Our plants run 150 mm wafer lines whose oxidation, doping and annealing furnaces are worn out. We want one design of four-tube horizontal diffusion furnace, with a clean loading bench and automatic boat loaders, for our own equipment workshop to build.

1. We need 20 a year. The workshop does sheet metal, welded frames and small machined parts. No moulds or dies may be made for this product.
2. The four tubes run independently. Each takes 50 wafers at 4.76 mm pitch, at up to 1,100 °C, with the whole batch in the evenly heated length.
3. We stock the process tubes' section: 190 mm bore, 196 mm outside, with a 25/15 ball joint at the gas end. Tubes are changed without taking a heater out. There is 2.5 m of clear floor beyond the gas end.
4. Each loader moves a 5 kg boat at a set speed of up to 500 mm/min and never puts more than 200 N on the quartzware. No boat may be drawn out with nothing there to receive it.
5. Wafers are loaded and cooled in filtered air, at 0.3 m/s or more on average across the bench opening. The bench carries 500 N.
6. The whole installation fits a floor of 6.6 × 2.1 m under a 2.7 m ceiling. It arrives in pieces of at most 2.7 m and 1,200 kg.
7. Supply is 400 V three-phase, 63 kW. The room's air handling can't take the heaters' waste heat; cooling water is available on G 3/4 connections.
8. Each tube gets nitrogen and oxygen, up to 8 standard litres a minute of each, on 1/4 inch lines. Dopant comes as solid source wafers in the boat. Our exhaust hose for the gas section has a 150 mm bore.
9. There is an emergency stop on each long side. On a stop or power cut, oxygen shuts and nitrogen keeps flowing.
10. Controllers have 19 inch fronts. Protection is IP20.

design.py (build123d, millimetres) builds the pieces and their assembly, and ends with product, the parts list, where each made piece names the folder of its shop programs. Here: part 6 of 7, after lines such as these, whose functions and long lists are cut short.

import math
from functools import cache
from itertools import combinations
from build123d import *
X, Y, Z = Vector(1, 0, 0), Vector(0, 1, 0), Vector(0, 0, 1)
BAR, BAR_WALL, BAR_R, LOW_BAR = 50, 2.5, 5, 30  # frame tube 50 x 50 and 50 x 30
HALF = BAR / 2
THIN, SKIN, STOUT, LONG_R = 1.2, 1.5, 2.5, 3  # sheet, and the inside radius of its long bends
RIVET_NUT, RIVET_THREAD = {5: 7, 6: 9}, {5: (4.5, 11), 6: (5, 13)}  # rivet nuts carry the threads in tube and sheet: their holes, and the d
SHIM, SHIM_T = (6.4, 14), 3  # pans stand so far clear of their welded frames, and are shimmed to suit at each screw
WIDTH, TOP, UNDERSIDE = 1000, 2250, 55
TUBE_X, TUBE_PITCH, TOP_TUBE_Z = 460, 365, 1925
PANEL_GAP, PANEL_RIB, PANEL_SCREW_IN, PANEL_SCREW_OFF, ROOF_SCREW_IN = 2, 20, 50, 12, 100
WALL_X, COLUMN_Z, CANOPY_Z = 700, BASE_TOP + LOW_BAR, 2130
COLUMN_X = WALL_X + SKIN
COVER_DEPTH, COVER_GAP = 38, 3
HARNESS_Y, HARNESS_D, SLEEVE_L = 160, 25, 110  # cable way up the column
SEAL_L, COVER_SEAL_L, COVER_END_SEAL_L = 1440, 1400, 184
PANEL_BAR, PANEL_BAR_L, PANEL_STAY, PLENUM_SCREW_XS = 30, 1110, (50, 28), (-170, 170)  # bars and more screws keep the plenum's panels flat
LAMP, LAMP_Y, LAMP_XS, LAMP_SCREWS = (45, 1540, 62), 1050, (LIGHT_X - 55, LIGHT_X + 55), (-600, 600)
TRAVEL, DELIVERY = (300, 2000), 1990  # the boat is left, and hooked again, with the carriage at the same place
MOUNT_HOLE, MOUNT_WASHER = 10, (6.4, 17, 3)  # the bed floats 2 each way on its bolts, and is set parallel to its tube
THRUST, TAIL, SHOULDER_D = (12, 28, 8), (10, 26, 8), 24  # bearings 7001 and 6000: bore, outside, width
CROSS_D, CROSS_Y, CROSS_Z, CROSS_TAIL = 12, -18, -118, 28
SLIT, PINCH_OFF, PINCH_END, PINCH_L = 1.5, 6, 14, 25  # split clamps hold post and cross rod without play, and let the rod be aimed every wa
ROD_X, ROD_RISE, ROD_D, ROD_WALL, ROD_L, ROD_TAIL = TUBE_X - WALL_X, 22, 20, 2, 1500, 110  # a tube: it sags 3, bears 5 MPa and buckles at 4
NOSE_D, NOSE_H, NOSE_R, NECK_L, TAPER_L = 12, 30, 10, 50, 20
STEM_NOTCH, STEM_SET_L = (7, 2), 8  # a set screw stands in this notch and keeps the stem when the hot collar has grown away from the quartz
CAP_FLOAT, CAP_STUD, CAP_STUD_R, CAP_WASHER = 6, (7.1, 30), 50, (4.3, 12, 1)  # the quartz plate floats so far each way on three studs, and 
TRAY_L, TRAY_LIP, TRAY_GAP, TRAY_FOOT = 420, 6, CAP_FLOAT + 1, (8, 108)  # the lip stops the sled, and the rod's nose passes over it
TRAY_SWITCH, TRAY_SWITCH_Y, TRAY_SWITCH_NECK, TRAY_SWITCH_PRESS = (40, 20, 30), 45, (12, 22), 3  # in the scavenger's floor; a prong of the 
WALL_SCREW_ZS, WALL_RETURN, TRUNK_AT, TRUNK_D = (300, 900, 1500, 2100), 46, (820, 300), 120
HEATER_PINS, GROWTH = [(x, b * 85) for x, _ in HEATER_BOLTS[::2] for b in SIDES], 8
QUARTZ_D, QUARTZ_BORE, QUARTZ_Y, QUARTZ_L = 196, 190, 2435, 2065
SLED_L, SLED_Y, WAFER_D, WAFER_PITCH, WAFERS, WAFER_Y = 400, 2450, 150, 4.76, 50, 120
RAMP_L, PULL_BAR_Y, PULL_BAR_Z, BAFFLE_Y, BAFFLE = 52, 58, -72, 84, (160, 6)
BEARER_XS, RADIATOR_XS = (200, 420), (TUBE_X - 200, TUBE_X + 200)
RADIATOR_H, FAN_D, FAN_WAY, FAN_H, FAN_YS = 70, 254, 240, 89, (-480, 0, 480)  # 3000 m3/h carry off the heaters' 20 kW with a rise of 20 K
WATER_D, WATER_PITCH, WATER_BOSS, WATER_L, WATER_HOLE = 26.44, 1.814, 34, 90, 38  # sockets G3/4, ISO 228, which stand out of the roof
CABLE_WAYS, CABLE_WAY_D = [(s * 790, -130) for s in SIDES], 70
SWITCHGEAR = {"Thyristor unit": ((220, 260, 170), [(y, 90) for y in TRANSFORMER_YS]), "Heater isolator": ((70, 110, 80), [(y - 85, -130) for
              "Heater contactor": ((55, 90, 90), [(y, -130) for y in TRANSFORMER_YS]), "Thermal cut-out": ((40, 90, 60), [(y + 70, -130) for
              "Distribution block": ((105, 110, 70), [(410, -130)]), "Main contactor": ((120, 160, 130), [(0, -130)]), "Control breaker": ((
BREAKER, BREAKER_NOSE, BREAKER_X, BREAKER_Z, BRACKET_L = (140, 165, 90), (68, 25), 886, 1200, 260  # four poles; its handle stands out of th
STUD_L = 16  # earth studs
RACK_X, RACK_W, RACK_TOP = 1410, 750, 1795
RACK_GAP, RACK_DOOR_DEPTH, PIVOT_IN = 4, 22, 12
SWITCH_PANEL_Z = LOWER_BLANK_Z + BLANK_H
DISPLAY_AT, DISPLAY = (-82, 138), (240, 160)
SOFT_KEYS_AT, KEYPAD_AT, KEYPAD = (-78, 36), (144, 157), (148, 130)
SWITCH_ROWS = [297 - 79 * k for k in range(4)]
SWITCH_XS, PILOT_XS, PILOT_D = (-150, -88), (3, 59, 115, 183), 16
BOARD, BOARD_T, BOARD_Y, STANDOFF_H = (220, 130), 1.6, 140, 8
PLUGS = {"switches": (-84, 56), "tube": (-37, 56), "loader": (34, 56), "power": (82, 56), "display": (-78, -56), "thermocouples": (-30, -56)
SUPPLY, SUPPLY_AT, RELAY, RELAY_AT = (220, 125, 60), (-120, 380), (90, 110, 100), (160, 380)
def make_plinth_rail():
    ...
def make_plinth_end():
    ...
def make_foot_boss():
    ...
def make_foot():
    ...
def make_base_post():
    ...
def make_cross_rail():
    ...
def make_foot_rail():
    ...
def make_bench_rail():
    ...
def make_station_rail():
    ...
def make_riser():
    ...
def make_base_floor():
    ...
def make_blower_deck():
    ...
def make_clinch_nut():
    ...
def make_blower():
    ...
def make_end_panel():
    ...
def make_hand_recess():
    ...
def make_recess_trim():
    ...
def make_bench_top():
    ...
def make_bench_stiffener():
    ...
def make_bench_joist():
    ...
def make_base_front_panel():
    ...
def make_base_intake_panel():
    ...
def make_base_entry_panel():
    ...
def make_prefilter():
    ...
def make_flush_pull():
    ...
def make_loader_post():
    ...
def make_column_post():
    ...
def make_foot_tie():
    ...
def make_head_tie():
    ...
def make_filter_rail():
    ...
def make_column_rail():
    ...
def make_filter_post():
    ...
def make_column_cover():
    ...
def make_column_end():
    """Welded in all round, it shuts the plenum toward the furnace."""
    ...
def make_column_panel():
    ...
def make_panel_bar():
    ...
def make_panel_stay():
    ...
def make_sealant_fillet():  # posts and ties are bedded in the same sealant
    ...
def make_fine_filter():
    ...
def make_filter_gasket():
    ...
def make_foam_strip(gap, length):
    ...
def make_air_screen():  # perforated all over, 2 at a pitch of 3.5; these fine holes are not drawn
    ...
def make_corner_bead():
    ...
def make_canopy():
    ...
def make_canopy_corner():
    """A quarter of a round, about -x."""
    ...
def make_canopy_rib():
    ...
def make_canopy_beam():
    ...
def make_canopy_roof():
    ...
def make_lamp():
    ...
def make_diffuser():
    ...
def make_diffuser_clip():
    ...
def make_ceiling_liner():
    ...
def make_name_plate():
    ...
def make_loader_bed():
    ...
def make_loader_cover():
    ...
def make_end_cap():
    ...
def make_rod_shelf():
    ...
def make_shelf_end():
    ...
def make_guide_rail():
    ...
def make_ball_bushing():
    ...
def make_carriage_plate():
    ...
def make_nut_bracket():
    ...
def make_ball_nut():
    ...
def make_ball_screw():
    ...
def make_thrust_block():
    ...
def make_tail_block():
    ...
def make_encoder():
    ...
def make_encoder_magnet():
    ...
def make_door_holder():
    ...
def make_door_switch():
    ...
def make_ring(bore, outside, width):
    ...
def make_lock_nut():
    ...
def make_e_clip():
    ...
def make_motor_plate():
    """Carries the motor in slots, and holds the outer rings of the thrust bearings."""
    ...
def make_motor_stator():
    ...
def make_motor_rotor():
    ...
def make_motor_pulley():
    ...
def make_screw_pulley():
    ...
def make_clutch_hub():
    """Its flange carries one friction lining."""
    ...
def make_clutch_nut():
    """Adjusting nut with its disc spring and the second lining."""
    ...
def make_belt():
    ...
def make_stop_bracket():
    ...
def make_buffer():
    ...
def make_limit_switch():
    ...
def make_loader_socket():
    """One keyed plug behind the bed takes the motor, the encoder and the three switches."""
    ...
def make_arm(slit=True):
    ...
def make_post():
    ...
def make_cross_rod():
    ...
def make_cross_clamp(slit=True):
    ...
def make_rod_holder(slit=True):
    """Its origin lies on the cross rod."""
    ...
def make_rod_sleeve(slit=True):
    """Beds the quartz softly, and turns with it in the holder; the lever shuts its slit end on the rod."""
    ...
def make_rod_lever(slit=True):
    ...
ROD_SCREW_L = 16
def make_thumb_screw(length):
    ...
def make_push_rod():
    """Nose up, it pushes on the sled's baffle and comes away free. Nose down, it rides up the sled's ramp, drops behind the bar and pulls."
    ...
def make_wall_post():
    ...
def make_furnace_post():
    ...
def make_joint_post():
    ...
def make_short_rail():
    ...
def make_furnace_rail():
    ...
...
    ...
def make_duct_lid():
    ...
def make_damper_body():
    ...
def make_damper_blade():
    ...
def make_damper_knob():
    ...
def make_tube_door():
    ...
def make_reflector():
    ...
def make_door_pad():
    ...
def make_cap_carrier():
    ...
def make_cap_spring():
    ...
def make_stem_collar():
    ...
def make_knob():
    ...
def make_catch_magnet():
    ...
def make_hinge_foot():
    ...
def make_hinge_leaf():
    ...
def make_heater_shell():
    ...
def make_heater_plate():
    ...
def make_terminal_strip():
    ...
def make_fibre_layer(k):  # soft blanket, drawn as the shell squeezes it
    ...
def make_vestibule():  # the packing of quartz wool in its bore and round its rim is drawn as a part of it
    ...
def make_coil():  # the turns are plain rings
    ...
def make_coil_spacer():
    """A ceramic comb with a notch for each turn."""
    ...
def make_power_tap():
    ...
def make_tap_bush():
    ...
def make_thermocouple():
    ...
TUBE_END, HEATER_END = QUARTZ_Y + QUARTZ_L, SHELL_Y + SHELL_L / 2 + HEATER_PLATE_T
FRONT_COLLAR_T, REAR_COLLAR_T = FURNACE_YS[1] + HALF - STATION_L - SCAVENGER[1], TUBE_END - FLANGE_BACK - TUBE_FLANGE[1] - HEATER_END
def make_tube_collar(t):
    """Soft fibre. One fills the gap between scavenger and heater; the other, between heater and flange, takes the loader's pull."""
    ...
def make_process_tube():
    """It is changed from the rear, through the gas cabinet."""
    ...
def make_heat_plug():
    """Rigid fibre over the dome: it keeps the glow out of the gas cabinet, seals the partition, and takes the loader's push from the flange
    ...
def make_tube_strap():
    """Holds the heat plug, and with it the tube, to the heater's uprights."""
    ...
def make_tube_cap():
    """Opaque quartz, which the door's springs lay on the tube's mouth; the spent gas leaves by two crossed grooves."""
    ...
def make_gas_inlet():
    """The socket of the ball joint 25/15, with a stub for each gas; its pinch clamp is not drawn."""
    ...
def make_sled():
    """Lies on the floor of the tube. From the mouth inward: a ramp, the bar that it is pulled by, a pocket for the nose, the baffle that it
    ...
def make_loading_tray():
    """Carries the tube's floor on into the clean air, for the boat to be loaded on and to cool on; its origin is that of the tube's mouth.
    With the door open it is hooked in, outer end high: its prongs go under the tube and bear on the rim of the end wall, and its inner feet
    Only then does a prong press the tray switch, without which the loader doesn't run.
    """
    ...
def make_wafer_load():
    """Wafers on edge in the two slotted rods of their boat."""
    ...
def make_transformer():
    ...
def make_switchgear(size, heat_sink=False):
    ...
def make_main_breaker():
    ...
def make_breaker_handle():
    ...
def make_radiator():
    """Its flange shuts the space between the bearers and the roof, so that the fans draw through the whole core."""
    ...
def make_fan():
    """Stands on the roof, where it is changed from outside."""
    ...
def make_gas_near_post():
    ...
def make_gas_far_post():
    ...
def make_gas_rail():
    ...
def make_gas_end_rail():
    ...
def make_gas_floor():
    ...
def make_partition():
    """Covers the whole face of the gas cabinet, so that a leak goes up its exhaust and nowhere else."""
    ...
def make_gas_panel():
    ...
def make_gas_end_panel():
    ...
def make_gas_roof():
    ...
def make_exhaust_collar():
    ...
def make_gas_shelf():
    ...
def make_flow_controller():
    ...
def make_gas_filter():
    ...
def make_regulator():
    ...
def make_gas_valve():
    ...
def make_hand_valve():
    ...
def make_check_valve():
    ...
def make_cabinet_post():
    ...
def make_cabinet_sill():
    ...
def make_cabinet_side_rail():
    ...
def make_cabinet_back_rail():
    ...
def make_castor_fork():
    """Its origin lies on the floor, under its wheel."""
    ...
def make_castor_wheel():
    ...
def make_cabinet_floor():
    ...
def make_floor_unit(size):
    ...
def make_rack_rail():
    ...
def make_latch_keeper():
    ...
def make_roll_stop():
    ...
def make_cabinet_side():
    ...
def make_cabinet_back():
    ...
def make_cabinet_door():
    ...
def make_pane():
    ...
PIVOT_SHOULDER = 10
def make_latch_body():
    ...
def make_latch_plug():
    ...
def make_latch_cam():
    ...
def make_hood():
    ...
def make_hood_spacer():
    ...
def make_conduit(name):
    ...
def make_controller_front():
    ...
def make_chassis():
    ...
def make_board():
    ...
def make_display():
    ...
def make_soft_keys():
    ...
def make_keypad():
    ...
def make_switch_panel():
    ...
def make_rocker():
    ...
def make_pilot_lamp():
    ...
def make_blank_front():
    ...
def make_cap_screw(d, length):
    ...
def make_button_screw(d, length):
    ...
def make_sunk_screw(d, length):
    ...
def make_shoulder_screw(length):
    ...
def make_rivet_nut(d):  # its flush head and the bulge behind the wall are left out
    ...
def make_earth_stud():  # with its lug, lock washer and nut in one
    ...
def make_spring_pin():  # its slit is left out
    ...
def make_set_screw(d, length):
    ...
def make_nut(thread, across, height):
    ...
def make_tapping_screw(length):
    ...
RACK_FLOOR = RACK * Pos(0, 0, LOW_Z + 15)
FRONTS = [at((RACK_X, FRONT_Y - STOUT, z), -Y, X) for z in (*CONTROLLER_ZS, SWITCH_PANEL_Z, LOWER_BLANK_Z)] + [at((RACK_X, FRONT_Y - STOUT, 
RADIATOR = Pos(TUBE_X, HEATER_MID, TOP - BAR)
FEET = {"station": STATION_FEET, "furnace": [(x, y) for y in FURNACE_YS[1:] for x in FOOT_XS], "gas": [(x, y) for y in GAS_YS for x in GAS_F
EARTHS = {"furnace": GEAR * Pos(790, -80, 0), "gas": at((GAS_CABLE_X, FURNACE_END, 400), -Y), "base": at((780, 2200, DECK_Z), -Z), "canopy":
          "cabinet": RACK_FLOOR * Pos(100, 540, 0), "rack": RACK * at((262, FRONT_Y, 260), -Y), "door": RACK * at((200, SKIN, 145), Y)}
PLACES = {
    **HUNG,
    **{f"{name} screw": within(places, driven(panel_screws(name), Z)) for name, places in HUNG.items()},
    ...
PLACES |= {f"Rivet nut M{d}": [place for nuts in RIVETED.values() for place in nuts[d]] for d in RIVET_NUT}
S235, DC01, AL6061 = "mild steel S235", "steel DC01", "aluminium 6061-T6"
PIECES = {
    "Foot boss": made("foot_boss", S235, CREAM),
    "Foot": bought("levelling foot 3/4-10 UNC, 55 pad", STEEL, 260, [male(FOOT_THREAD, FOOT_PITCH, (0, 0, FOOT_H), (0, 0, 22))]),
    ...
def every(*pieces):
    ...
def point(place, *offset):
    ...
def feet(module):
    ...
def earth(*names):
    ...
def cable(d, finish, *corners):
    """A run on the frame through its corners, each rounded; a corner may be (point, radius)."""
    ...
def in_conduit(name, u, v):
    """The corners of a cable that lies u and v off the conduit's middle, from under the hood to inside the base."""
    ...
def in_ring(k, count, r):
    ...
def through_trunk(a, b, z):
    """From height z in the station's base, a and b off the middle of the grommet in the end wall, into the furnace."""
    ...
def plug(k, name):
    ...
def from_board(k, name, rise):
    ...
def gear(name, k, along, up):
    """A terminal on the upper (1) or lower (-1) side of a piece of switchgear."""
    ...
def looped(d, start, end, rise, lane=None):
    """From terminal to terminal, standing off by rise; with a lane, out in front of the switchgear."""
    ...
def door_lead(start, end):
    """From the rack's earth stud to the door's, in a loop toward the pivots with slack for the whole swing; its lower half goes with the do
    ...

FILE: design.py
def common_cables():
    breaker_top, breaker_foot = (point(PLACES["Main breaker"][0], 0, s * BREAKER[1] / 2, BREAKER[2] / 2) for s in (1, -1))
    coil, tap = gear("Main contactor", 0, 45, 1), gear("Control breaker", 0, 0, -1)
    supply, relay = point(RACK_FLOOR, *SUPPLY_AT, SUPPLY[2]), point(RACK_FLOOR, *RELAY_AT, RELAY[2])
    lugs = {name: point(place, 0, 0, STUD_L) for name, place in EARTHS.items()}
    from_tap = [tap, tap - Z * 55, (880, tap.Y, tap.Z - 55)]

    def to_station(k):
        return [(865 + 9 * k, 2800, 215), *through_trunk(*in_ring(k, 6, 38), 185 + 8 * k)[::-1]]

    def to_cabinet(k, end):
        way = in_conduit("Power conduit", *in_ring(k, 3, 5))[::-1]
        return [(way[0].X, 1000, 185 + 8 * k), (way[0].X, way[0].Y, 260), *way, (RACK_X + 20 * k - 90, 500, 1690), (RACK_X + 20 * k - 90, 500, 300), end + Z * 80, end]

    runs = [cable(MAINS_D, "black rubber", (*MAINS_ENTRY, TOP + 35), (*MAINS_ENTRY, 1750), breaker_top + Z * 200, breaker_top),
            looped(12, gear("Main contactor", 0, -50, 1), gear("Control breaker", 0, 18, 1), 60, 900),
            cable(8, "black rubber", *from_tap, *to_station(4), *to_cabinet(4, supply)),
            cable(6, "yellow rubber", coil, coil + Z * 40, (910, coil.Y, coil.Z + 40), *to_station(5), *to_cabinet(5, relay)),
            cable(6, "red rubber", supply + X * 60, supply + Vector(60, 0, 90), relay + Vector(-25, 0, 50), relay - X * 25)]
    phases = (-1, 0, 1)
    poles = [("blue rubber", gear("Control breaker", 0, -18, 1))] + [("black rubber", gear("Main contactor", 0, 26 * phase - 6, 1)) for phase in phases]  # the neutral, then the phases
    for k, (colour, inlet) in enumerate(poles):
        outlet, z = breaker_foot + Y * BREAKER[0] / len(poles) * (k - 1.5), 412 + 14 * k
        runs += [cable(12, colour, outlet, (outlet.X, outlet.Y, z), (outlet.X, inlet.Y, z), (inlet.X, inlet.Y, z), inlet)]
    runs += [looped(12, gear("Main contactor", 0, 30 * phase, -1), gear("Distribution block", 0, -30 * phase, -1), -55 + 13 * phase) for phase in phases]
    for k, place in enumerate(PLACES["Blower"]):
        hub = point(place, -95, 60, -225)
        runs += [cable(8, "black rubber", *from_tap, *to_station(k), (hub.X, hub.Y + 250, 190), hub + Y * 200, hub)]
    riser = (COLUMN_X + HALF, HARNESS_Y)
    for k, x in enumerate(LAMP_XS):
        lamp = Vector(x, LAMP_Y - LAMP[1] / 2, TOP - 15)
        start = [*from_tap, *to_station(2), (riser[0], 1900, 130), (*riser, 130), (*riser, CANOPY_Z + 61), (x, HARNESS_Y, CANOPY_Z + 61)] if k else [lamp + X * 110, lamp + Vector(110, -50, 0)]
        runs += [cable(6, "white rubber", *start, lamp - Y * 50, lamp)]
    for k, fan in enumerate(PLACES["Fan"]):
        rim, (a, b) = point(fan, FAN_D / 2, 0, 40), in_ring(k, 3, 4)
        x, y = FAN_LEADS_AT[0] + a, FAN_LEADS_AT[1] + b
        runs += [cable(6, "black rubber", *from_tap, (x, y, from_tap[-1][2]), (x, y, rim.Z), (x, rim.Y, rim.Z), rim)]
    main, base, rack, flow = lugs["furnace"], lugs["base"], lugs["cabinet"], point(RADIATOR, (RADIATOR_XS[1] - RADIATOR_XS[0] - BAR) / 2, 640, -RADIATOR_H / 2)
    way, lamp = in_conduit("Power conduit", *in_ring(0, 3, 5))[::-1], Vector(LAMP_XS[1], LAMP_Y - LAMP[1] / 2, TOP - 25)
    runs += [cable(10, "green rubber", breaker_top + Y * 40, breaker_top + Vector(0, 40, 50), breaker_top + Vector(0, 110, 50), (breaker_top.X, breaker_top.Y + 110, 480), (breaker_top.X, main.Y, 480), (860, main.Y, main.Z), main),
             cable(6, "green rubber", main, (lugs["gas"].X, main.Y, main.Z), (lugs["gas"].X, main.Y + 20, lugs["gas"].Z), lugs["gas"]),
             cable(6, "green rubber", main, (925, main.Y, main.Z), (925, main.Y - 300, 215), *to_station(3)[:3], (base.X, base.Y, TRUNK_AT[1]), base),
             cable(5, "green rubber", base, base - Z * 60, (base.X, base.Y - 60, 170), (way[0].X, 1000, 170), (way[0].X, way[0].Y, 260), *way, (rack.X, rack.Y, 1690), rack),
             cable(3, "green rubber", lamp, lamp - Y * 20, (lamp.X + 40, lamp.Y - 20, lugs["canopy"].Z), lugs["canopy"]),
             door_lead(lugs["rack"], lugs["door"]),
             cable(5, "yellow rubber", flow, (910, flow.Y, flow.Z), (910, flow.Y, 380), (910, coil.Y + 10, 380), (coil.X, coil.Y + 10, 380), coil + Y * 10)]
    front, rear = (point(p, 0, 0, -40) for p in PLACES["Emergency stop"])
    runs += [cable(5, "yellow rubber", front, front + Y * 44, (130, front.Y + 46, TOP_TUBE_Z - TUBE_PITCH / 2), (800, front.Y + 46, TOP_TUBE_Z - TUBE_PITCH / 2), (800, rear.Y, rear.Z), rear),
             cable(5, "yellow rubber", rear, (860, rear.Y, rear.Z), (860, rear.Y, 340), (920, 2900, 340), (920, coil.Y + 10, 340), (coil.X, coil.Y + 10, 340), coil + Y * 10)]
    for k in range(4):
        runs += [cable(6, "red rubber", *from_board(k, "power", 260), relay + Vector(20, 0, 60), relay + X * 20),
                 cable(6, "grey rubber", *from_board(k, "switches", SWITCH_PANEL_Z + SWITCH_ROWS[k]), (RACK_X + SWITCH_XS[1], 200, SWITCH_PANEL_Z + SWITCH_ROWS[k]), point(FRONTS[4], SWITCH_XS[1], SWITCH_ROWS[k], -22)),
                 cable(4, "grey rubber", plug(k, "display"), plug(k, "display") + Z * 110, plug(k, "display") + Vector(0, 18 - BOARD_Y - PLUGS["display"][1], 110))]
        for (x, y), edge in ((SOFT_KEYS_AT, (SOFT_KEYS_AT[0], DISPLAY_AT[1] - DISPLAY[1] / 2 - 5)), (KEYPAD_AT, (DISPLAY_AT[0] + DISPLAY[0] / 2 + 11, KEYPAD_AT[1]))):
            runs += [cable(1, "white plastic", point(FRONTS[k], x, y, 0), point(FRONTS[k], x, y, -12), point(FRONTS[k], *edge, -12))]  # the keys' flat tails
        row = [point(FRONTS[4], x, SWITCH_ROWS[k], back) for xs, back in ((SWITCH_XS, -22), (PILOT_XS, -28)) for x in xs]
        runs += [cable(5, "grey rubber", a, a + Y * 30, b + Y * 30, b) for a, b in zip(row, row[1:])]  # a multicore loom, from each to the next
    return runs + [cable(26, "blue rubber", point(RADIATOR, *port, WATER_L), point(RADIATOR, *port, WATER_L + 50)) for port in WATER_PORTS]


if __name__ == "__main__":
    assembly = Compound(children=[
        *[place * make_foot_boss() for place in PLACES["Foot boss"]],  # Foot boss
        *[place * make_foot() for place in PLACES["Foot"]],  # Foot
        *[place * make_plinth_rail() for place in PLACES["Plinth rail"]],  # Plinth rail
        *[place * make_plinth_end() for place in PLACES["Plinth end"]],  # Plinth end
        *[place * make_base_post() for place in PLACES["Base post"]],  # Base post
        *[place * make_cross_rail() for place in PLACES["Base sill"]],  # Base sill
        *[place * make_bench_rail() for place in PLACES["Bench rail"]],  # Bench rail
        *[place * make_station_rail() for place in PLACES["Base rail"]],  # Base rail
        *[place * make_riser() for place in PLACES["Riser"]],  # Riser
        *[place * make_base_floor() for place in PLACES["Base floor"]],  # Base floor
        *[place * make_blower_deck() for place in PLACES["Blower deck"]],  # Blower deck
        *[place * make_blower() for place in PLACES["Blower"]],  # Blower
        *[place * make_cap_screw(5, 8) for place in PLACES["Blower screw"]],  # Blower screw
        *[place * make_clinch_nut() for place in PLACES["Blower nut"]],  # Blower nut
        *[place * make_end_panel() for place in PLACES["End panel"]],  # End panel
        *[place * make_button_screw(6, 20) for place in PLACES["End panel screw"]],  # End panel screw
        *[place * make_ring(*SHIM, SHIM_T) for place in PLACES["Panel shim"]],  # Panel shim
        *[place * make_hand_recess() for place in PLACES["Hand recess"]],  # Hand recess
        *[place * make_recess_trim() for place in PLACES["Recess trim"]],  # Recess trim
        *[place * make_bench_top() for place in PLACES["Bench top"]],  # Bench top
        *[place * make_bench_stiffener() for place in PLACES["Bench stiffener"]],  # Bench stiffener
        *[place * make_bench_joist() for place in PLACES["Bench joist"]],  # Bench joist
        *[place * make_cap_screw(6, 16) for place in PLACES["Bench bolt"]],  # Bench bolt
        *[place * make_loading_tray() for place in PLACES["Loading tray"]],  # Loading tray
        *[place * make_base_front_panel() for place in PLACES["Base front panel"]],  # Base front panel
        *[place * make_base_entry_panel() for place in PLACES["Base entry panel"]],  # Base entry panel
        *[place * make_base_intake_panel() for place in PLACES["Base intake panel"]],  # Base intake panel
        *[place * make_prefilter() for place in PLACES["Prefilter"]],  # Prefilter
        *[place * make_button_screw(5, 30) for place in PLACES["Prefilter screw"]],  # Prefilter screw
        *[place * make_clinch_nut() for place in PLACES["Prefilter nut"]],  # Prefilter nut
        *[place * make_flush_pull() for place in PLACES["Flush pull"]],  # Flush pull
        *[place * make_loader_post() for place in PLACES["Loader post"]],  # Loader post
        *[place * make_column_post() for place in PLACES["Column post"]],  # Column post
        *[place * make_foot_tie() for place in PLACES["Foot tie"]],  # Foot tie
        *[place * make_head_tie() for place in PLACES["Head tie"]],  # Head tie
        *[place * make_filter_rail() for place in PLACES["Filter rail"]],  # Filter rail
        *[place * make_filter_post() for place in PLACES["Filter post"]],  # Filter post
        *[place * make_column_rail() for place in PLACES["Column rail"]],  # Column rail
        *[place * make_column_cover() for place in PLACES["Column cover"]],  # Column cover
        *[place * make_cap_screw(6, 16) for place in PLACES["Column bolt"]],  # Column bolt
        *[place * make_button_screw(5, 16) for place in PLACES["Column cover screw"]],  # Column cover screw
        *[place * make_column_end() for place in PLACES["Column end"]],  # Column end
        *[place * make_column_panel() for place in PLACES["Column panel"]],  # Column panel
        *[place * make_panel_bar() for place in PLACES["Panel bar"]],  # Panel bar
        *[place * make_panel_stay() for place in PLACES["Panel stay"]],  # Panel stay
        *[place * make_fine_filter() for place in PLACES["Fine filter"]],  # Fine filter
        *[place * make_filter_gasket() for place in PLACES["Filter gasket"]],  # Filter gasket
        *[place * make_foam_strip(PANEL_GAP, SEAL_L) for place in PLACES["Panel seal"]],  # Panel seal
        *[place * make_foam_strip(PANEL_GAP, PANEL_BAR_L - 10) for place in PLACES["Rail seal"]],  # Rail seal
        *[place * make_foam_strip(COVER_GAP, COVER_SEAL_L) for place in PLACES["Cover seal"]],  # Cover seal
        *[place * make_foam_strip(SHIM_T, COVER_END_SEAL_L) for place in PLACES["Cover end seal"]],  # Cover end seal
        *[place * make_sealant_fillet() for place in PLACES["Sealant fillet"]],  # Sealant fillet
        *[place * make_ring(HARNESS_D - 3, HARNESS_D - 0.1, SLEEVE_L) for place in PLACES["Cable sleeve"]],  # Cable sleeve
        *[place * make_cap_screw(6, 90) for place in PLACES["Filter bolt"]],  # Filter bolt
        *[place * make_air_screen() for place in PLACES["Air screen"]],  # Air screen
        *[place * make_button_screw(5, 12) for place in PLACES["Screen screw"]],  # Screen screw
        *[place * make_corner_bead() for place in PLACES["Corner bead"]],  # Corner bead
        *[place * make_canopy() for place in PLACES["Canopy"]],  # Canopy
        *[place * make_canopy_corner() for place in PLACES["Canopy corner"]],  # Canopy corner
        *[place * make_canopy_rib() for place in PLACES["Canopy rib"]],  # Canopy rib
        *[place * make_canopy_beam() for place in PLACES["Canopy beam"]],  # Canopy beam
        *[place * make_cable_bush(HARNESS_D, SKIN) for place in PLACES["Rib bush"]],  # Rib bush
        *[place * make_cap_screw(6, 16) for place in PLACES["Canopy bolt"]],  # Canopy bolt
        *[place * make_canopy_roof() for place in PLACES["Canopy roof"]],  # Canopy roof
        *[place * make_tapping_screw(9.5) for place in PLACES["Canopy roof screw"]],  # Canopy roof screw
        *[place * make_lamp() for place in PLACES["Lamp"]],  # Lamp
        *[place * make_button_screw(4, 10) for place in PLACES["Lamp screw"]],  # Lamp screw
        *[place * make_diffuser() for place in PLACES["Diffuser"]],  # Diffuser
        *[place * make_tapping_screw(9.5) for place in PLACES["Diffuser screw"]],  # Diffuser screw
        *[place * make_diffuser_clip() for place in PLACES["Diffuser clip"]],  # Diffuser clip
        *[place * make_tapping_screw(13) for place in PLACES["Clip screw"]],  # Clip screw
        *[place * make_ceiling_liner() for place in PLACES["Ceiling liner"]],  # Ceiling liner
        *[place * make_tapping_screw(9.5) for place in PLACES["Liner screw"]],  # Liner screw
        *[place * make_name_plate() for place in PLACES["Name plate"]],  # Name plate
        *[place * make_loader_bed() for place in PLACES["Loader bed"]],  # Loader bed
        *[place * make_button_screw(6, 25) for place in PLACES["Loader bolt"]],  # Loader bolt
        *[place * make_ring(*MOUNT_WASHER) for place in PLACES["Loader washer"]],  # Loader washer
        *[place * make_loader_cover() for place in PLACES["Loader cover"]],  # Loader cover
        *[place * make_button_screw(4, 6) for place in PLACES["Loader cover screw"]],  # Loader cover screw
        *[place * make_end_cap() for place in PLACES["End cap"]],  # End cap
        *[place * make_rod_shelf() for place in PLACES["Rod shelf"]],  # Rod shelf
        *[place * make_shelf_end() for place in PLACES["Shelf end"]],  # Shelf end
        *[place * make_button_screw(4, 10) for place in PLACES["Shelf end screw"]],  # Shelf end screw
        *[place * make_guide_rail() for place in PLACES["Guide rail"]],  # Guide rail
        *[place * make_button_screw(5, 10) for place in PLACES["Rail screw"]],  # Rail screw
        *[place * make_ball_bushing() for place in PLACES["Ball bushing"]],  # Ball bushing
        *[place * make_sunk_screw(6, 16) for place in PLACES["Bushing screw"]],  # Bushing screw
        *[place * make_carriage_plate() for place in PLACES["Carriage plate"]],  # Carriage plate
        *[place * make_nut_bracket() for place in PLACES["Nut bracket"]],  # Nut bracket
        *[place * make_sunk_screw(5, 16) for place in PLACES["Bracket screw"]],  # Bracket screw
        *[place * make_ball_nut() for place in PLACES["Ball nut"]],  # Ball nut
        *[place * make_cap_screw(5, 20) for place in PLACES["Ball nut screw"]],  # Ball nut screw
        *[place * make_ball_screw() for place in PLACES["Ball screw"]],  # Ball screw
        *[place * make_thrust_block() for place in PLACES["Thrust block"]],  # Thrust block
        *[place * make_tail_block() for place in PLACES["Tail block"]],  # Tail block
        *[place * make_cap_screw(5, 55) for place in PLACES["Block screw"]],  # Block screw
        *[place * make_ring(THRUST[0], 18, THRUST[2]) for place in PLACES["Thrust inner ring"]],  # Thrust inner ring
        *[place * make_ring(18.1, *THRUST[1:]) for place in PLACES["Thrust outer ring"]],  # Thrust outer ring
        *[place * make_ring(TAIL[0], 15.1, TAIL[2]) for place in PLACES["Tail inner ring"]],  # Tail inner ring
        *[place * make_ring(15.7, *TAIL[1:]) for place in PLACES["Tail outer ring"]],  # Tail outer ring
        *[place * make_e_clip() for place in PLACES["Tail clip"]],  # Tail clip
        *[place * make_encoder_magnet() for place in PLACES["Encoder magnet"]],  # Encoder magnet
        *[place * make_encoder() for place in PLACES["Encoder"]],  # Encoder
        *[place * make_cap_screw(3, 10) for place in PLACES["Encoder screw"]],  # Encoder screw
        *[place * make_door_switch() for place in PLACES["Door switch"]],  # Door switch
        *[place * make_cap_screw(3, 20) for place in PLACES["Door switch screw"]],  # Door switch screw
        *[place * make_door_holder() for place in PLACES["Door holder"]],  # Door holder
        *[place * make_cap_screw(3, 20) for place in PLACES["Door holder screw"]],  # Door holder screw
        *[place * make_lock_nut() for place in PLACES["Lock nut"]],  # Lock nut
        *[place * make_motor_plate() for place in PLACES["Motor plate"]],  # Motor plate
        *[place * make_cap_screw(4, 14) for place in PLACES["Motor plate screw"]],  # Motor plate screw
        *[place * make_motor_stator() for place in PLACES["Motor stator"]],  # Motor stator
        *[place * make_motor_rotor() for place in PLACES["Motor rotor"]],  # Motor rotor
        *[place * make_cap_screw(4, 12) for place in PLACES["Motor screw"]],  # Motor screw
        *[place * make_motor_pulley() for place in PLACES["Motor pulley"]],  # Motor pulley
        *[place * make_set_screw(4, 5) for place in PLACES["Pulley set screw"]],  # Pulley set screw
        *[place * make_screw_pulley() for place in PLACES["Screw pulley"]],  # Screw pulley
        *[place * make_clutch_hub() for place in PLACES["Clutch hub"]],  # Clutch hub
        *[place * make_clutch_nut() for place in PLACES["Clutch nut"]],  # Clutch nut
        *[place * make_set_screw(4, 5) for place in PLACES["Clutch set screw"]],  # Clutch set screw
        *[place * make_belt() for place in PLACES["Belt"]],  # Belt
        *[place * make_stop_bracket() for place in PLACES["Stop bracket"]],  # Stop bracket
        *[place * make_cap_screw(5, 8) for place in PLACES["Stop screw"]],  # Stop screw
        *[place * make_buffer() for place in PLACES["Buffer"]],  # Buffer
        *[place * make_limit_switch() for place in PLACES["Limit switch"]],  # Limit switch
        *[place * make_nut(5, 8, 4.7) for place in PLACES["Buffer nut"]],  # Buffer nut
        *[place * make_nut(8, 13, 4) for place in PLACES["Switch nut"]],  # Switch nut
        *[place * make_arm() for place in PLACES["Arm"]],  # Arm
        *[place * make_cap_screw(5, 16) for place in PLACES["Arm screw"]],  # Arm screw
        *[place * make_spring_pin() for place in PLACES["Arm pin"]],  # Arm pin
        *[place * make_loader_socket() for place in PLACES["Loader socket"]],  # Loader socket
        *[place * make_post() for place in PLACES["Post"]],  # Post
        *[place * make_cross_clamp() for place in PLACES["Cross clamp"]],  # Cross clamp
        *[place * make_cross_rod() for place in PLACES["Cross rod"]],  # Cross rod
        *[place * make_rod_holder() for place in PLACES["Rod holder"]],  # Rod holder
        *[place * make_cap_screw(6, 35) for place in PLACES["Holder screw"]],  # Holder screw
        *[place * make_rod_sleeve() for place in PLACES["Rod sleeve"]],  # Rod sleeve
        *[place * make_rod_lever() for place in PLACES["Rod lever"]],  # Rod lever
        *[place * make_cap_screw(5, 30) for place in PLACES["Lever screw"]],  # Lever screw
        *[place * make_spring_pin() for place in PLACES["Stop pin"]],  # Stop pin
        *[place * make_thumb_screw(PINCH_L) for place in PLACES["Thumb screw"]],  # Thumb screw
        *[place * make_thumb_screw(ROD_SCREW_L) for place in PLACES["Rod screw"]],  # Rod screw
        *[place * make_push_rod() for place in PLACES["Push rod"]],  # Push rod
        *[place * make_wall_post() for place in PLACES["Wall post"]],  # Wall post
        *[place * make_furnace_post() for place in PLACES["Furnace post"]],  # Furnace post
        *[place * make_joint_post() for place in PLACES["Joint post"]],  # Joint post
        *[place * make_cross_rail() for place in PLACES["Furnace cross rail"]],  # Furnace cross rail
        *[place * make_foot_rail() for place in PLACES["Furnace foot rail"]],  # Furnace foot rail
        *[place * make_furnace_floor() for place in PLACES["Furnace floor"]],  # Furnace floor
        *[place * make_short_rail() for place in PLACES["Short rail"]],  # Short rail
        *[place * make_furnace_rail() for place in PLACES["Furnace rail"]],  # Furnace rail
        *[place * make_heater_upright() for place in PLACES["Heater upright"]],  # Heater upright
        *[place * make_heater_ledge() for place in PLACES["Heater ledge"]],  # Heater ledge
        *[place * make_bearer() for place in PLACES["Bearer"]],  # Bearer
        *[place * make_gear_plate() for place in PLACES["Gear plate"]],  # Gear plate

        *[place * make_breaker_bracket() for place in PLACES["Breaker bracket"]],  # Breaker bracket
        *[place * make_switchgear(SWITCHGEAR["Thyristor unit"][0], heat_sink=True) for place in PLACES["Thyristor unit"]],  # Thyristor unit
        *[place * make_switchgear(SWITCHGEAR["Heater isolator"][0]) for place in PLACES["Heater isolator"]],  # Heater isolator
        *[place * make_switchgear(SWITCHGEAR["Heater contactor"][0]) for place in PLACES["Heater contactor"]],  # Heater contactor
        *[place * make_switchgear(SWITCHGEAR["Distribution block"][0]) for place in PLACES["Distribution block"]],  # Distribution block
        *[place * make_main_breaker() for place in PLACES["Main breaker"]],  # Main breaker
        *[place * make_breaker_handle() for place in PLACES["Breaker handle"]],  # Breaker handle
        *[place * make_cap_screw(5, 16) for place in PLACES["Breaker screw"]],  # Breaker screw
        *[place * make_switchgear(SWITCHGEAR["Control breaker"][0]) for place in PLACES["Control breaker"]],  # Control breaker
        *[place * make_switchgear(SWITCHGEAR["Main contactor"][0]) for place in PLACES["Main contactor"]],  # Main contactor
        *[place * make_cap_screw(5, 16) for place in PLACES["Switchgear screw"]],  # Switchgear screw
        *[place * make_transformer() for place in PLACES["Transformer"]],  # Transformer
        *[place * make_cap_screw(6, 20) for place in PLACES["Transformer bolt"]],  # Transformer bolt
        *[place * make_radiator() for place in PLACES["Radiator"]],  # Radiator
        *[place * make_cap_screw(6, 16) for place in PLACES["Radiator bolt"]],  # Radiator bolt
        *[place * make_fan() for place in PLACES["Fan"]],  # Fan
        *[place * make_cap_screw(5, 8) for place in PLACES["Fan screw"]],  # Fan screw
        *[place * make_clinch_nut() for place in PLACES["Fan nut"]],  # Fan nut
        *[place * make_cable_bush(WATER_HOLE, THIN) for place in PLACES["Water bush"]],  # Water bush
        *[place * make_cable_bush(HARNESS_D, THIN) for place in PLACES["Roof bush"]],  # Roof bush
        *[place * make_gland() for place in PLACES["Mains gland"]],  # Mains gland
        *[place * make_nut(GLAND_D, GLAND_D + 8, 6) for place in PLACES["Gland nut"]],  # Gland nut
        *[place * make_cable_bush(CABLE_WAY_D, STOUT) for place in PLACES["Gear plate bush"]],  # Gear plate bush
        *[place * make_cable_bush(TRUNK_D, SKIN) for place in PLACES["Trunk bush"]],  # Trunk bush
        *[place * make_cable_bush(HARNESS_D, SKIN) for place in PLACES["Partition bush"]],  # Partition bush
        *[place * make_switchgear(SWITCHGEAR["Thermal cut-out"][0]) for place in PLACES["Thermal cut-out"]],  # Thermal cut-out
        *[place * make_furnace_roof() for place in PLACES["Furnace roof"]],  # Furnace roof
        *[place * make_button_screw(5, 12) for place in PLACES["Furnace roof screw"]],  # Furnace roof screw
        *[place * make_scavenger_panel() for place in PLACES["Scavenger panel"]],  # Scavenger panel
        *[place * make_isolator_panel() for place in PLACES["Isolator panel"]],  # Isolator panel
        *[place * make_heater_panel() for place in PLACES["Heater panel"]],  # Heater panel
        *[place * make_panel_lining() for place in PLACES["Panel lining"]],  # Panel lining
        *[place * make_transformer_panel() for place in PLACES["Transformer panel"]],  # Transformer panel
        *[place * make_switchgear_panel() for place in PLACES["Switchgear panel"]],  # Switchgear panel
        *[place * make_emergency_stop() for place in PLACES["Emergency stop"]],  # Emergency stop
        *[place * make_nut(22, 30, 6) for place in PLACES["Stop nut"]],  # Stop nut
        *[place * make_bow_handle() for place in PLACES["Bow handle"]],  # Bow handle
        *[place * make_button_screw(5, 10) for place in PLACES["Handle screw"]],  # Handle screw
        *[place * make_knob() for place in PLACES["Panel knob"]],  # Panel knob
        *[place * make_button_screw(5, 10) for place in PLACES["Panel knob screw"]],  # Panel knob screw
        *[place * make_end_wall() for place in PLACES["End wall"]],  # End wall
        *[place * make_button_screw(5, 12) for place in PLACES["End wall screw"]],  # End wall screw
        *[place * make_cap_screw(6, 20) for place in PLACES["Tie bolt"]],  # Tie bolt
        *[place * make_mouth_frame() for place in PLACES["Mouth frame"]],  # Mouth frame
        *[place * make_scavenger_hood() for place in PLACES["Scavenger hood"]],  # Scavenger hood
        *[place * make_scavenger_side() for place in PLACES["Scavenger side"]],  # Scavenger side
        *[place * make_scavenger_tray() for place in PLACES["Scavenger tray"]],  # Scavenger tray
        *[place * make_tray_switch() for place in PLACES["Tray switch"]],  # Tray switch
        *[place * make_nut(TRAY_SWITCH_NECK[0], 17, 4) for place in PLACES["Tray switch nut"]],  # Tray switch nut
        *[place * make_exhaust_duct() for place in PLACES["Exhaust duct"]],  # Exhaust duct
        *[place * make_duct_lid() for place in PLACES["Duct lid"]],  # Duct lid
        *[place * make_damper_body() for place in PLACES["Damper body"]],  # Damper body
        *[place * make_damper_blade() for place in PLACES["Damper blade"]],  # Damper blade
        *[place * make_damper_knob() for place in PLACES["Damper knob"]],  # Damper knob
        *[place * make_set_screw(4, 6) for place in PLACES["Knob set screw"]],  # Knob set screw
        *[place * make_tube_door() for place in PLACES["Tube door"]],  # Tube door
        *[place * make_reflector() for place in PLACES["Reflector"]],  # Reflector
        *[place * make_door_pad() for place in PLACES["Door pad"]],  # Door pad
        *[place * make_ring(4, *CAP_STUD) for place in PLACES["Cap stud"]],  # Cap stud
        *[place * make_cap_spring() for place in PLACES["Cap spring"]],  # Cap spring
        *[place * make_ring(*CAP_WASHER) for place in PLACES["Cap washer"]],  # Cap washer
        *[place * make_button_screw(4, 8) for place in PLACES["Cap stud screw"]],  # Cap stud screw
        *[place * make_cap_carrier() for place in PLACES["Cap carrier"]],  # Cap carrier
        *[place * make_stem_collar() for place in PLACES["Stem collar"]],  # Stem collar
        *[place * make_set_screw(6, STEM_SET_L) for place in PLACES["Stem set screw"]],  # Stem set screw
        *[place * make_knob() for place in PLACES["Door knob"]],  # Door knob
        *[place * make_button_screw(5, 10) for place in PLACES["Door knob screw"]],  # Door knob screw
        *[place * make_catch_magnet() for place in PLACES["Catch magnet"]],  # Catch magnet
        *[place * make_hinge_foot() for place in PLACES["Hinge foot"]],  # Hinge foot
        *[place * make_hinge_leaf() for place in PLACES["Hinge leaf"]],  # Hinge leaf
        *[place * make_heater_shell() for place in PLACES["Heater shell"]],  # Heater shell
        *[place * make_heater_plate() for place in PLACES["Heater plate"]],  # Heater plate
        *[place * make_terminal_strip() for place in PLACES["Terminal strip"]],  # Terminal strip
        *[place * make_cap_screw(6, 16) for place in PLACES["Heater bolt"]],  # Heater bolt
        *[place * make_shoulder_screw(2 * GROWTH) for place in PLACES["Heater pin"]],  # Heater pin
        *[place * make_fibre_layer(0) for place in PLACES["Inner fibre"]],  # Inner fibre
        *[place * make_fibre_layer(1) for place in PLACES["Middle fibre"]],  # Middle fibre
        *[place * make_fibre_layer(2) for place in PLACES["Outer fibre"]],  # Outer fibre
        *[place * make_vestibule() for place in PLACES["Vestibule"]],  # Vestibule
        *[place * make_coil() for place in PLACES["Coil"]],  # Coil
        *[place * make_coil_spacer() for place in PLACES["Coil spacer"]],  # Coil spacer
        *[place * make_power_tap() for place in PLACES["Power tap"]],  # Power tap
        *[place * make_tap_bush() for place in PLACES["Tap bush"]],  # Tap bush
        *[place * make_thermocouple() for place in PLACES["Thermocouple"]],  # Thermocouple
        *[place * make_tube_collar(FRONT_COLLAR_T) for place in PLACES["Tube collar"]],  # Tube collar
        *[place * make_tube_collar(REAR_COLLAR_T) for place in PLACES["Rear collar"]],  # Rear collar
        *[place * make_process_tube() for place in PLACES["Process tube"]],  # Process tube
        *[place * make_tube_cap() for place in PLACES["Tube cap"]],  # Tube cap
        *[place * make_heat_plug() for place in PLACES["Heat plug"]],  # Heat plug
        *[place * make_tube_strap() for place in PLACES["Tube strap"]],  # Tube strap
        *[place * make_cap_screw(6, 20) for place in PLACES["Strap screw"]],  # Strap screw
        *[place * make_gas_inlet() for place in PLACES["Gas inlet"]],  # Gas inlet
        *[place * make_sled() for place in PLACES["Sled"]],  # Sled
        *[place * make_wafer_load() for place in PLACES["Wafer load"]],  # Wafer load
        *[place * make_gas_near_post() for place in PLACES["Gas near post"]],  # Gas near post
        *[place * make_gas_far_post() for place in PLACES["Gas far post"]],  # Gas far post
        *[place * make_cross_rail() for place in PLACES["Gas cross rail"]],  # Gas cross rail
        *[place * make_foot_rail() for place in PLACES["Gas foot rail"]],  # Gas foot rail
        *[place * make_gas_floor() for place in PLACES["Gas floor"]],  # Gas floor
        *[place * make_gas_end_rail() for place in PLACES["Gas end rail"]],  # Gas end rail
        *[place * make_gas_rail() for place in PLACES["Gas rail"]],  # Gas rail
        *[place * make_partition() for place in PLACES["Partition"]],  # Partition
        *[place * make_gas_shelf() for place in PLACES["Gas shelf"]],  # Gas shelf
        *[place * make_button_screw(5, 16) for place in PLACES["Gas shelf screw"]],  # Gas shelf screw
        *[place * make_ring(*SHIM, SHIM_T) for place in PLACES["Shelf shim"]],  # Shelf shim
        *[place * make_flow_controller() for place in PLACES["Flow controller"]],  # Flow controller
        *[place * make_button_screw(4, 8) for place in PLACES["Flow controller screw"]],  # Flow controller screw
        *[place * make_gas_filter() for place in PLACES["Gas filter"]],  # Gas filter
        *[place * make_regulator() for place in PLACES["Regulator"]],  # Regulator
        *[place * make_hand_valve() for place in PLACES["Hand valve"]],  # Hand valve
        *[place * make_gas_valve() for place in PLACES["Nitrogen valve"]],  # Nitrogen valve
        *[place * make_gas_valve() for place in PLACES["Oxygen valve"]],  # Oxygen valve
        *[place * make_check_valve() for place in PLACES["Check valve"]],  # Check valve
        *[place * make_gas_roof() for place in PLACES["Gas roof"]],  # Gas roof
        *[place * make_button_screw(5, 12) for place in PLACES["Gas roof screw"]],  # Gas roof screw
        *[place * make_exhaust_collar() for place in PLACES["Exhaust collar"]],  # Exhaust collar
        *[place * make_gas_panel() for place in PLACES["Gas panel"]],  # Gas panel
        *[place * make_gas_end_panel() for place in PLACES["Gas end panel"]],  # Gas end panel
        *[place * make_cabinet_post() for place in PLACES["Cabinet post"]],  # Cabinet post
        *[place * make_cabinet_sill() for place in PLACES["Cabinet sill"]],  # Cabinet sill
        *[place * make_cabinet_back_rail() for place in PLACES["Cabinet back rail"]],  # Cabinet back rail
        *[place * make_cabinet_side_rail() for place in PLACES["Cabinet side rail"]],  # Cabinet side rail
        *[place * make_castor_fork() for place in PLACES["Castor fork"]],  # Castor fork
        *[place * make_castor_wheel() for place in PLACES["Castor wheel"]],  # Castor wheel
        *[place * make_cap_screw(6, 16) for place in PLACES["Castor screw"]],  # Castor screw
        *[place * make_cabinet_floor() for place in PLACES["Cabinet floor"]],  # Cabinet floor
        *[place * make_rack_rail() for place in PLACES["Rack rail"]],  # Rack rail
        *[place * make_latch_keeper() for place in PLACES["Latch keeper"]],  # Latch keeper
        *[place * make_roll_stop() for place in PLACES["Roll stop"]],  # Roll stop
        *[place * make_cabinet_side() for place in PLACES["Cabinet side"]],  # Cabinet side
        *[place * make_cabinet_back() for place in PLACES["Cabinet back"]],  # Cabinet back
        *[place * make_floor_unit(SUPPLY) for place in PLACES["Power supply"]],  # Power supply
        *[place * make_floor_unit(RELAY) for place in PLACES["Safety relay"]],  # Safety relay
        *[place * make_cap_screw(5, 12) for place in PLACES["Supply screw"]],  # Supply screw
        *[place * make_controller_front() for place in PLACES["Controller front"]],  # Controller front
        *[place * make_switch_panel() for place in PLACES["Switch panel"]],  # Switch panel
        *[place * make_blank_front() for place in PLACES["Blank front"]],  # Blank front
        *[place * make_button_screw(5, 12) for place in PLACES["Front screw"]],  # Front screw
        *[place * make_chassis() for place in PLACES["Chassis"]],  # Chassis
        *[place * make_ring(3, 4.2, STANDOFF_H) for place in PLACES["Standoff"]],  # Standoff
        *[place * make_board() for place in PLACES["Controller board"]],  # Controller board
        *[place * make_button_screw(3, 6) for place in PLACES["Board screw"]],  # Board screw
        *[place * make_display() for place in PLACES["Display"]],  # Display
        *[place * make_button_screw(3, 8) for place in PLACES["Display screw"]],  # Display screw
        *[place * make_soft_keys() for place in PLACES["Soft keys"]],  # Soft keys
        *[place * make_keypad() for place in PLACES["Keypad"]],  # Keypad
        *[place * make_rocker() for place in PLACES["Rocker switch"]],  # Rocker switch
        *[place * make_pilot_lamp() for place in PLACES["Pilot lamp"]],  # Pilot lamp
        *[place * make_cabinet_door() for place in PLACES["Cabinet door"]],  # Cabinet door
        *[place * make_pane() for place in PLACES["Pane"]],  # Pane
        *[place * make_ring(8.2, 16, RACK_GAP) for place in PLACES["Pivot washer"]],  # Pivot washer
        *[place * make_shoulder_screw(PIVOT_SHOULDER) for place in PLACES["Pivot screw"]],  # Pivot screw
        *[place * make_latch_body() for place in PLACES["Latch body"]],  # Latch body
        *[place * make_latch_plug() for place in PLACES["Latch plug"]],  # Latch plug
        *[place * make_latch_cam() for place in PLACES["Latch cam"]],  # Latch cam
        *[place * make_button_screw(5, 8) for place in PLACES["Cam screw"]],  # Cam screw
        *[place * make_button_screw(4, 8) for place in PLACES["Latch screw"]],  # Latch screw
        *[place * make_hood() for place in PLACES["Hood"]],  # Hood
        *[place * make_hood_spacer() for place in PLACES["Hood spacer"]],  # Hood spacer
        *[place * make_cap_screw(5, 55) for place in PLACES["Hood screw"]],  # Hood screw
        *[place * make_conduit("Power conduit") for place in PLACES["Power conduit"]],  # Power conduit
        *[place * make_nut(50, 58, 6) for place in PLACES["Power conduit nut"]],  # Power conduit nut
        *[place * make_conduit("Signal conduit") for place in PLACES["Signal conduit"]],  # Signal conduit
        *[place * make_nut(40, 48, 6) for place in PLACES["Signal conduit nut"]],  # Signal conduit nut
        *[place * make_button_screw(5, 12) for place in PLACES["Base front panel screw"]],  # Base front panel screw
        *[place * make_button_screw(5, 12) for place in PLACES["Base entry panel screw"]],  # Base entry panel screw
        *[place * make_button_screw(5, 12) for place in PLACES["Base intake panel screw"]],  # Base intake panel screw
        *[place * make_button_screw(5, 12) for place in PLACES["Column panel screw"]],  # Column panel screw
        *[place * make_button_screw(5, 12) for place in PLACES["Scavenger panel screw"]],  # Scavenger panel screw
        *[place * make_button_screw(5, 12) for place in PLACES["Isolator panel screw"]],  # Isolator panel screw
        *[place * make_button_screw(5, 12) for place in PLACES["Heater panel screw"]],  # Heater panel screw
        *[place * make_button_screw(5, 12) for place in PLACES["Transformer panel screw"]],  # Transformer panel screw
        *[place * make_button_screw(5, 12) for place in PLACES["Switchgear panel screw"]],  # Switchgear panel screw
        *[place * make_button_screw(5, 12) for place in PLACES["Gas panel screw"]],  # Gas panel screw
        *[place * make_button_screw(5, 12) for place in PLACES["Gas end panel screw"]],  # Gas end panel screw
        *[place * make_button_screw(5, 12) for place in PLACES["Cabinet side screw"]],  # Cabinet side screw
        *[place * make_button_screw(5, 12) for place in PLACES["Cabinet back screw"]],  # Cabinet back screw
        *[place * make_rivet_nut(5) for place in PLACES["Rivet nut M5"]],  # Rivet nut M5
        *[place * make_rivet_nut(6) for place in PLACES["Rivet nut M6"]],  # Rivet nut M6
        *[place * make_earth_stud() for place in PLACES["Earth stud"]],  # Earth stud
    ])
    solids = dict(zip(every(*PIECES), assembly.children))

    @cache
    def bounds(copy):
        box = solids[copy].bounding_box(optimal=False)
        return list(zip(box.min, box.max))

    def meet(a, b):
        laps = sorted(min(p[1], q[1]) - max(p[0], q[0]) for p, q in zip(bounds(a), bounds(b)))
        return laps[0] > -0.01 and laps[1] > 0.5

    def weldment(members, sheets=()):
        """MIG seams wherever two members meet; sheets are stitched in."""
        return [[a, b, "weld"] for a, b in [*combinations(members, 2), *((s, m) for s in sheets for m in members)] if meet(a, b)]

    def pairs(these, those, join):
        """Each of these is joined to the one of those that it meets."""
        others = every(*those)
        return [[a, b, join] for a in every(*these) for b in others if meet(a, b)]

    def riveted(*pieces):
        """Each rivet nut is set in the wall that lies just under its head."""
        walls = every(*pieces)
        heads = {nut: tuple((place * Pos(0, 0, -1)).position) for d in RIVET_NUT for name in [f"Rivet nut M{d}"] for nut, place in zip(every(name), PLACES[name])}
        return [[nut, wall, "crimp"] for nut, head in heads.items() for wall in walls if all(low < v < high for v, (low, high) in zip(head, bounds(wall)))]

    bosses = {module: feet(module)[0] for module in FEET}
    joins = (weldment(every("Plinth rail", "Plinth end"), every("Base floor")) + pairs(["Foot boss"], ["Plinth rail"], "weld")
             + pairs(["Base post", "Base sill"], ["Plinth end"], "weld") + pairs(["Base post"], ["Plinth rail"], "weld")
             + weldment(every("Base post", "Base sill", "Bench rail", "Base rail", "Riser"), every("Blower deck"))
             + weldment(every("Loader post", "Column post", "Foot tie", "Head tie", "Filter rail", "Filter post", "Column rail"), every("Column end"))
             + weldment(every("Wall post", "Furnace post", "Joint post", "Furnace cross rail", "Furnace foot rail", "Short rail", "Furnace rail", "Heater upright", "Bearer") + bosses["furnace"],
                        every("Gear plate", "Breaker bracket", "Heater ledge"))
             + weldment(every("Gas near post", "Gas far post", "Gas cross rail", "Gas foot rail", "Gas end rail", "Gas rail") + bosses["gas"], every("Partition"))
             + weldment(every("Cabinet post", "Cabinet sill", "Cabinet back rail", "Cabinet side rail"), every("Cabinet floor", "Rack rail", "Latch keeper"))
             + pairs(["Furnace floor"], ["Furnace rail", "Short rail"], "weld") + pairs(["Gas floor"], ["Gas rail"], "weld") + pairs(["Roll stop"], ["Column post", "Cabinet post"], "weld")
             + [[*earth(name), sheet, "weld"] for name, sheet in zip(EARTHS, ("Gear plate-1", "Partition-1", "Blower deck-2", "Canopy rib-1", "Cabinet floor-1", "Rack rail-2", "Cabinet door-1"))]
             # TIG seams and spot welds in sheet
             + [join for these, those in ((["Hand recess"], ["End panel"]), (["Bench stiffener", "Bench joist"], ["Bench top"]), (["Bench joist"], ["Bench stiffener"]),
                                          (["Canopy rib", "Canopy beam", "Canopy corner"], ["Canopy"]), (["Corner bead"], ["Air screen"]), (["Panel bar", "Panel stay"], ["Column panel"]), (["Stem collar"], ["Cap carrier"]),
                                          (["Rod shelf"], ["Loader cover"]), (["Mouth frame", "Scavenger hood", "Scavenger side", "Scavenger tray"], ["End wall"]),
                                          (["Scavenger side", "Scavenger tray", "Damper body"], ["Scavenger hood"]), (["Scavenger side"], ["Scavenger tray"]),
                                          (["Damper body", "Duct lid"], ["Exhaust duct"]), (["Reflector", "Hinge leaf"], ["Tube door"]), (["Hinge foot"], ["Mouth frame"]),
                                          (["Heater shell", "Terminal strip"], ["Heater plate"]), (["Terminal strip"], ["Heater shell"]),
                                          (["Exhaust collar"], ["Gas roof"]), (["Chassis"], ["Controller front"])) for join in pairs(these, those, "weld")]
             + pairs(["Recess trim", "Name plate"], ["End panel", "Canopy"], "glue") + pairs(["Pane"], ["Cabinet door"], "glue") + pairs(["Soft keys", "Keypad"], ["Controller front"], "glue")
             + pairs(["Flush pull"], ["Base front panel", "Heater panel", "Gas panel"], "snap") + pairs(["Rocker switch", "Pilot lamp"], ["Switch panel"], "snap") + pairs(["Standoff", "Cap stud"], ["Chassis", "Reflector"], "press")
             + pairs(["Gear plate bush", "Partition bush", "Rib bush", "Trunk bush", "Water bush", "Roof bush"], ["Gear plate", "Partition", "Canopy rib", "End wall", "Furnace roof"], "snap")
             + pairs(["Filter gasket"], ["Fine filter"], "glue") + pairs(["Panel seal", "Cover seal"], ["Column post", "Loader post"], "glue") + pairs(["Cable sleeve"], ["Filter rail"], "glue")
             + pairs(["Rail seal"], ["Base rail", "Column rail"], "glue") + pairs(["Cover end seal"], ["Foot tie", "Head tie"], "glue") + pairs(["Sealant fillet"], ["Blower deck", "Canopy"], "glue")
             + pairs(["Panel lining"], ["Heater panel"], "glue") + pairs(["Door pad"], ["Tube door"], "glue")
             + pairs(["Blower nut", "Fan nut", "Prefilter nut"], ["Blower deck", "Furnace roof", "Base floor", "Base intake panel"], "press")
             + pairs(["Stop pin"], ["Rod holder"], "press") + pairs(["Arm pin"], ["Carriage plate"], "press")
             + riveted(*(name for name, piece in PIECES.items() if piece.get("material") == S235), "Bench stiffener", "Gear plate", "Breaker bracket", "Cabinet floor", "Rack rail")
             + pairs(["Arm", "Cross clamp"], ["Post"], "clamp") + pairs(["Cross clamp", "Rod holder"], ["Cross rod"], "clamp") + pairs(["Rod lever"], ["Rod sleeve"], "clamp")
             + pairs(["Rod sleeve"], ["Push rod"], "clamp") + pairs(["Gas inlet"], ["Process tube"], "clamp")
             + pairs(["Process tube"], ["Vestibule"], "rests") + pairs(["Wafer load"], ["Sled"], "rests") + pairs(["Loading tray"], ["Bench top"], "rests")
             + [[f"{a}-{k}", f"{b}-{k}", "rests"] for a, b in (("Push rod", "Rod shelf"), ("Sled", "Process tube")) for k in (3, 4)])

    touch = SLED_Y + BAFFLE_Y - (CROSS_Y - ROD_TAIL + ROD_L)  # where a carriage stands when its rod meets the baffle of a boat in the tube's mouth
    hook = touch - (BAFFLE_Y - PULL_BAR_Y - NOSE_D)  # and when its nose lies against that boat's pull bar; 435 further back it has the boat on the tray
    stroke = DELIVERY - touch
    boat_range = [QUARTZ_Y - TRAY_GAP - TRAY_L + 5 - SLED_Y, TUBE_END + 5 - SLED_Y - SLED_L]  # from the lip of the tray to the dome of the tube
    bodies, joints, couples, stops, followers, springs, drives, tools = {"frame": []}, [], [], [], [], [], [], []
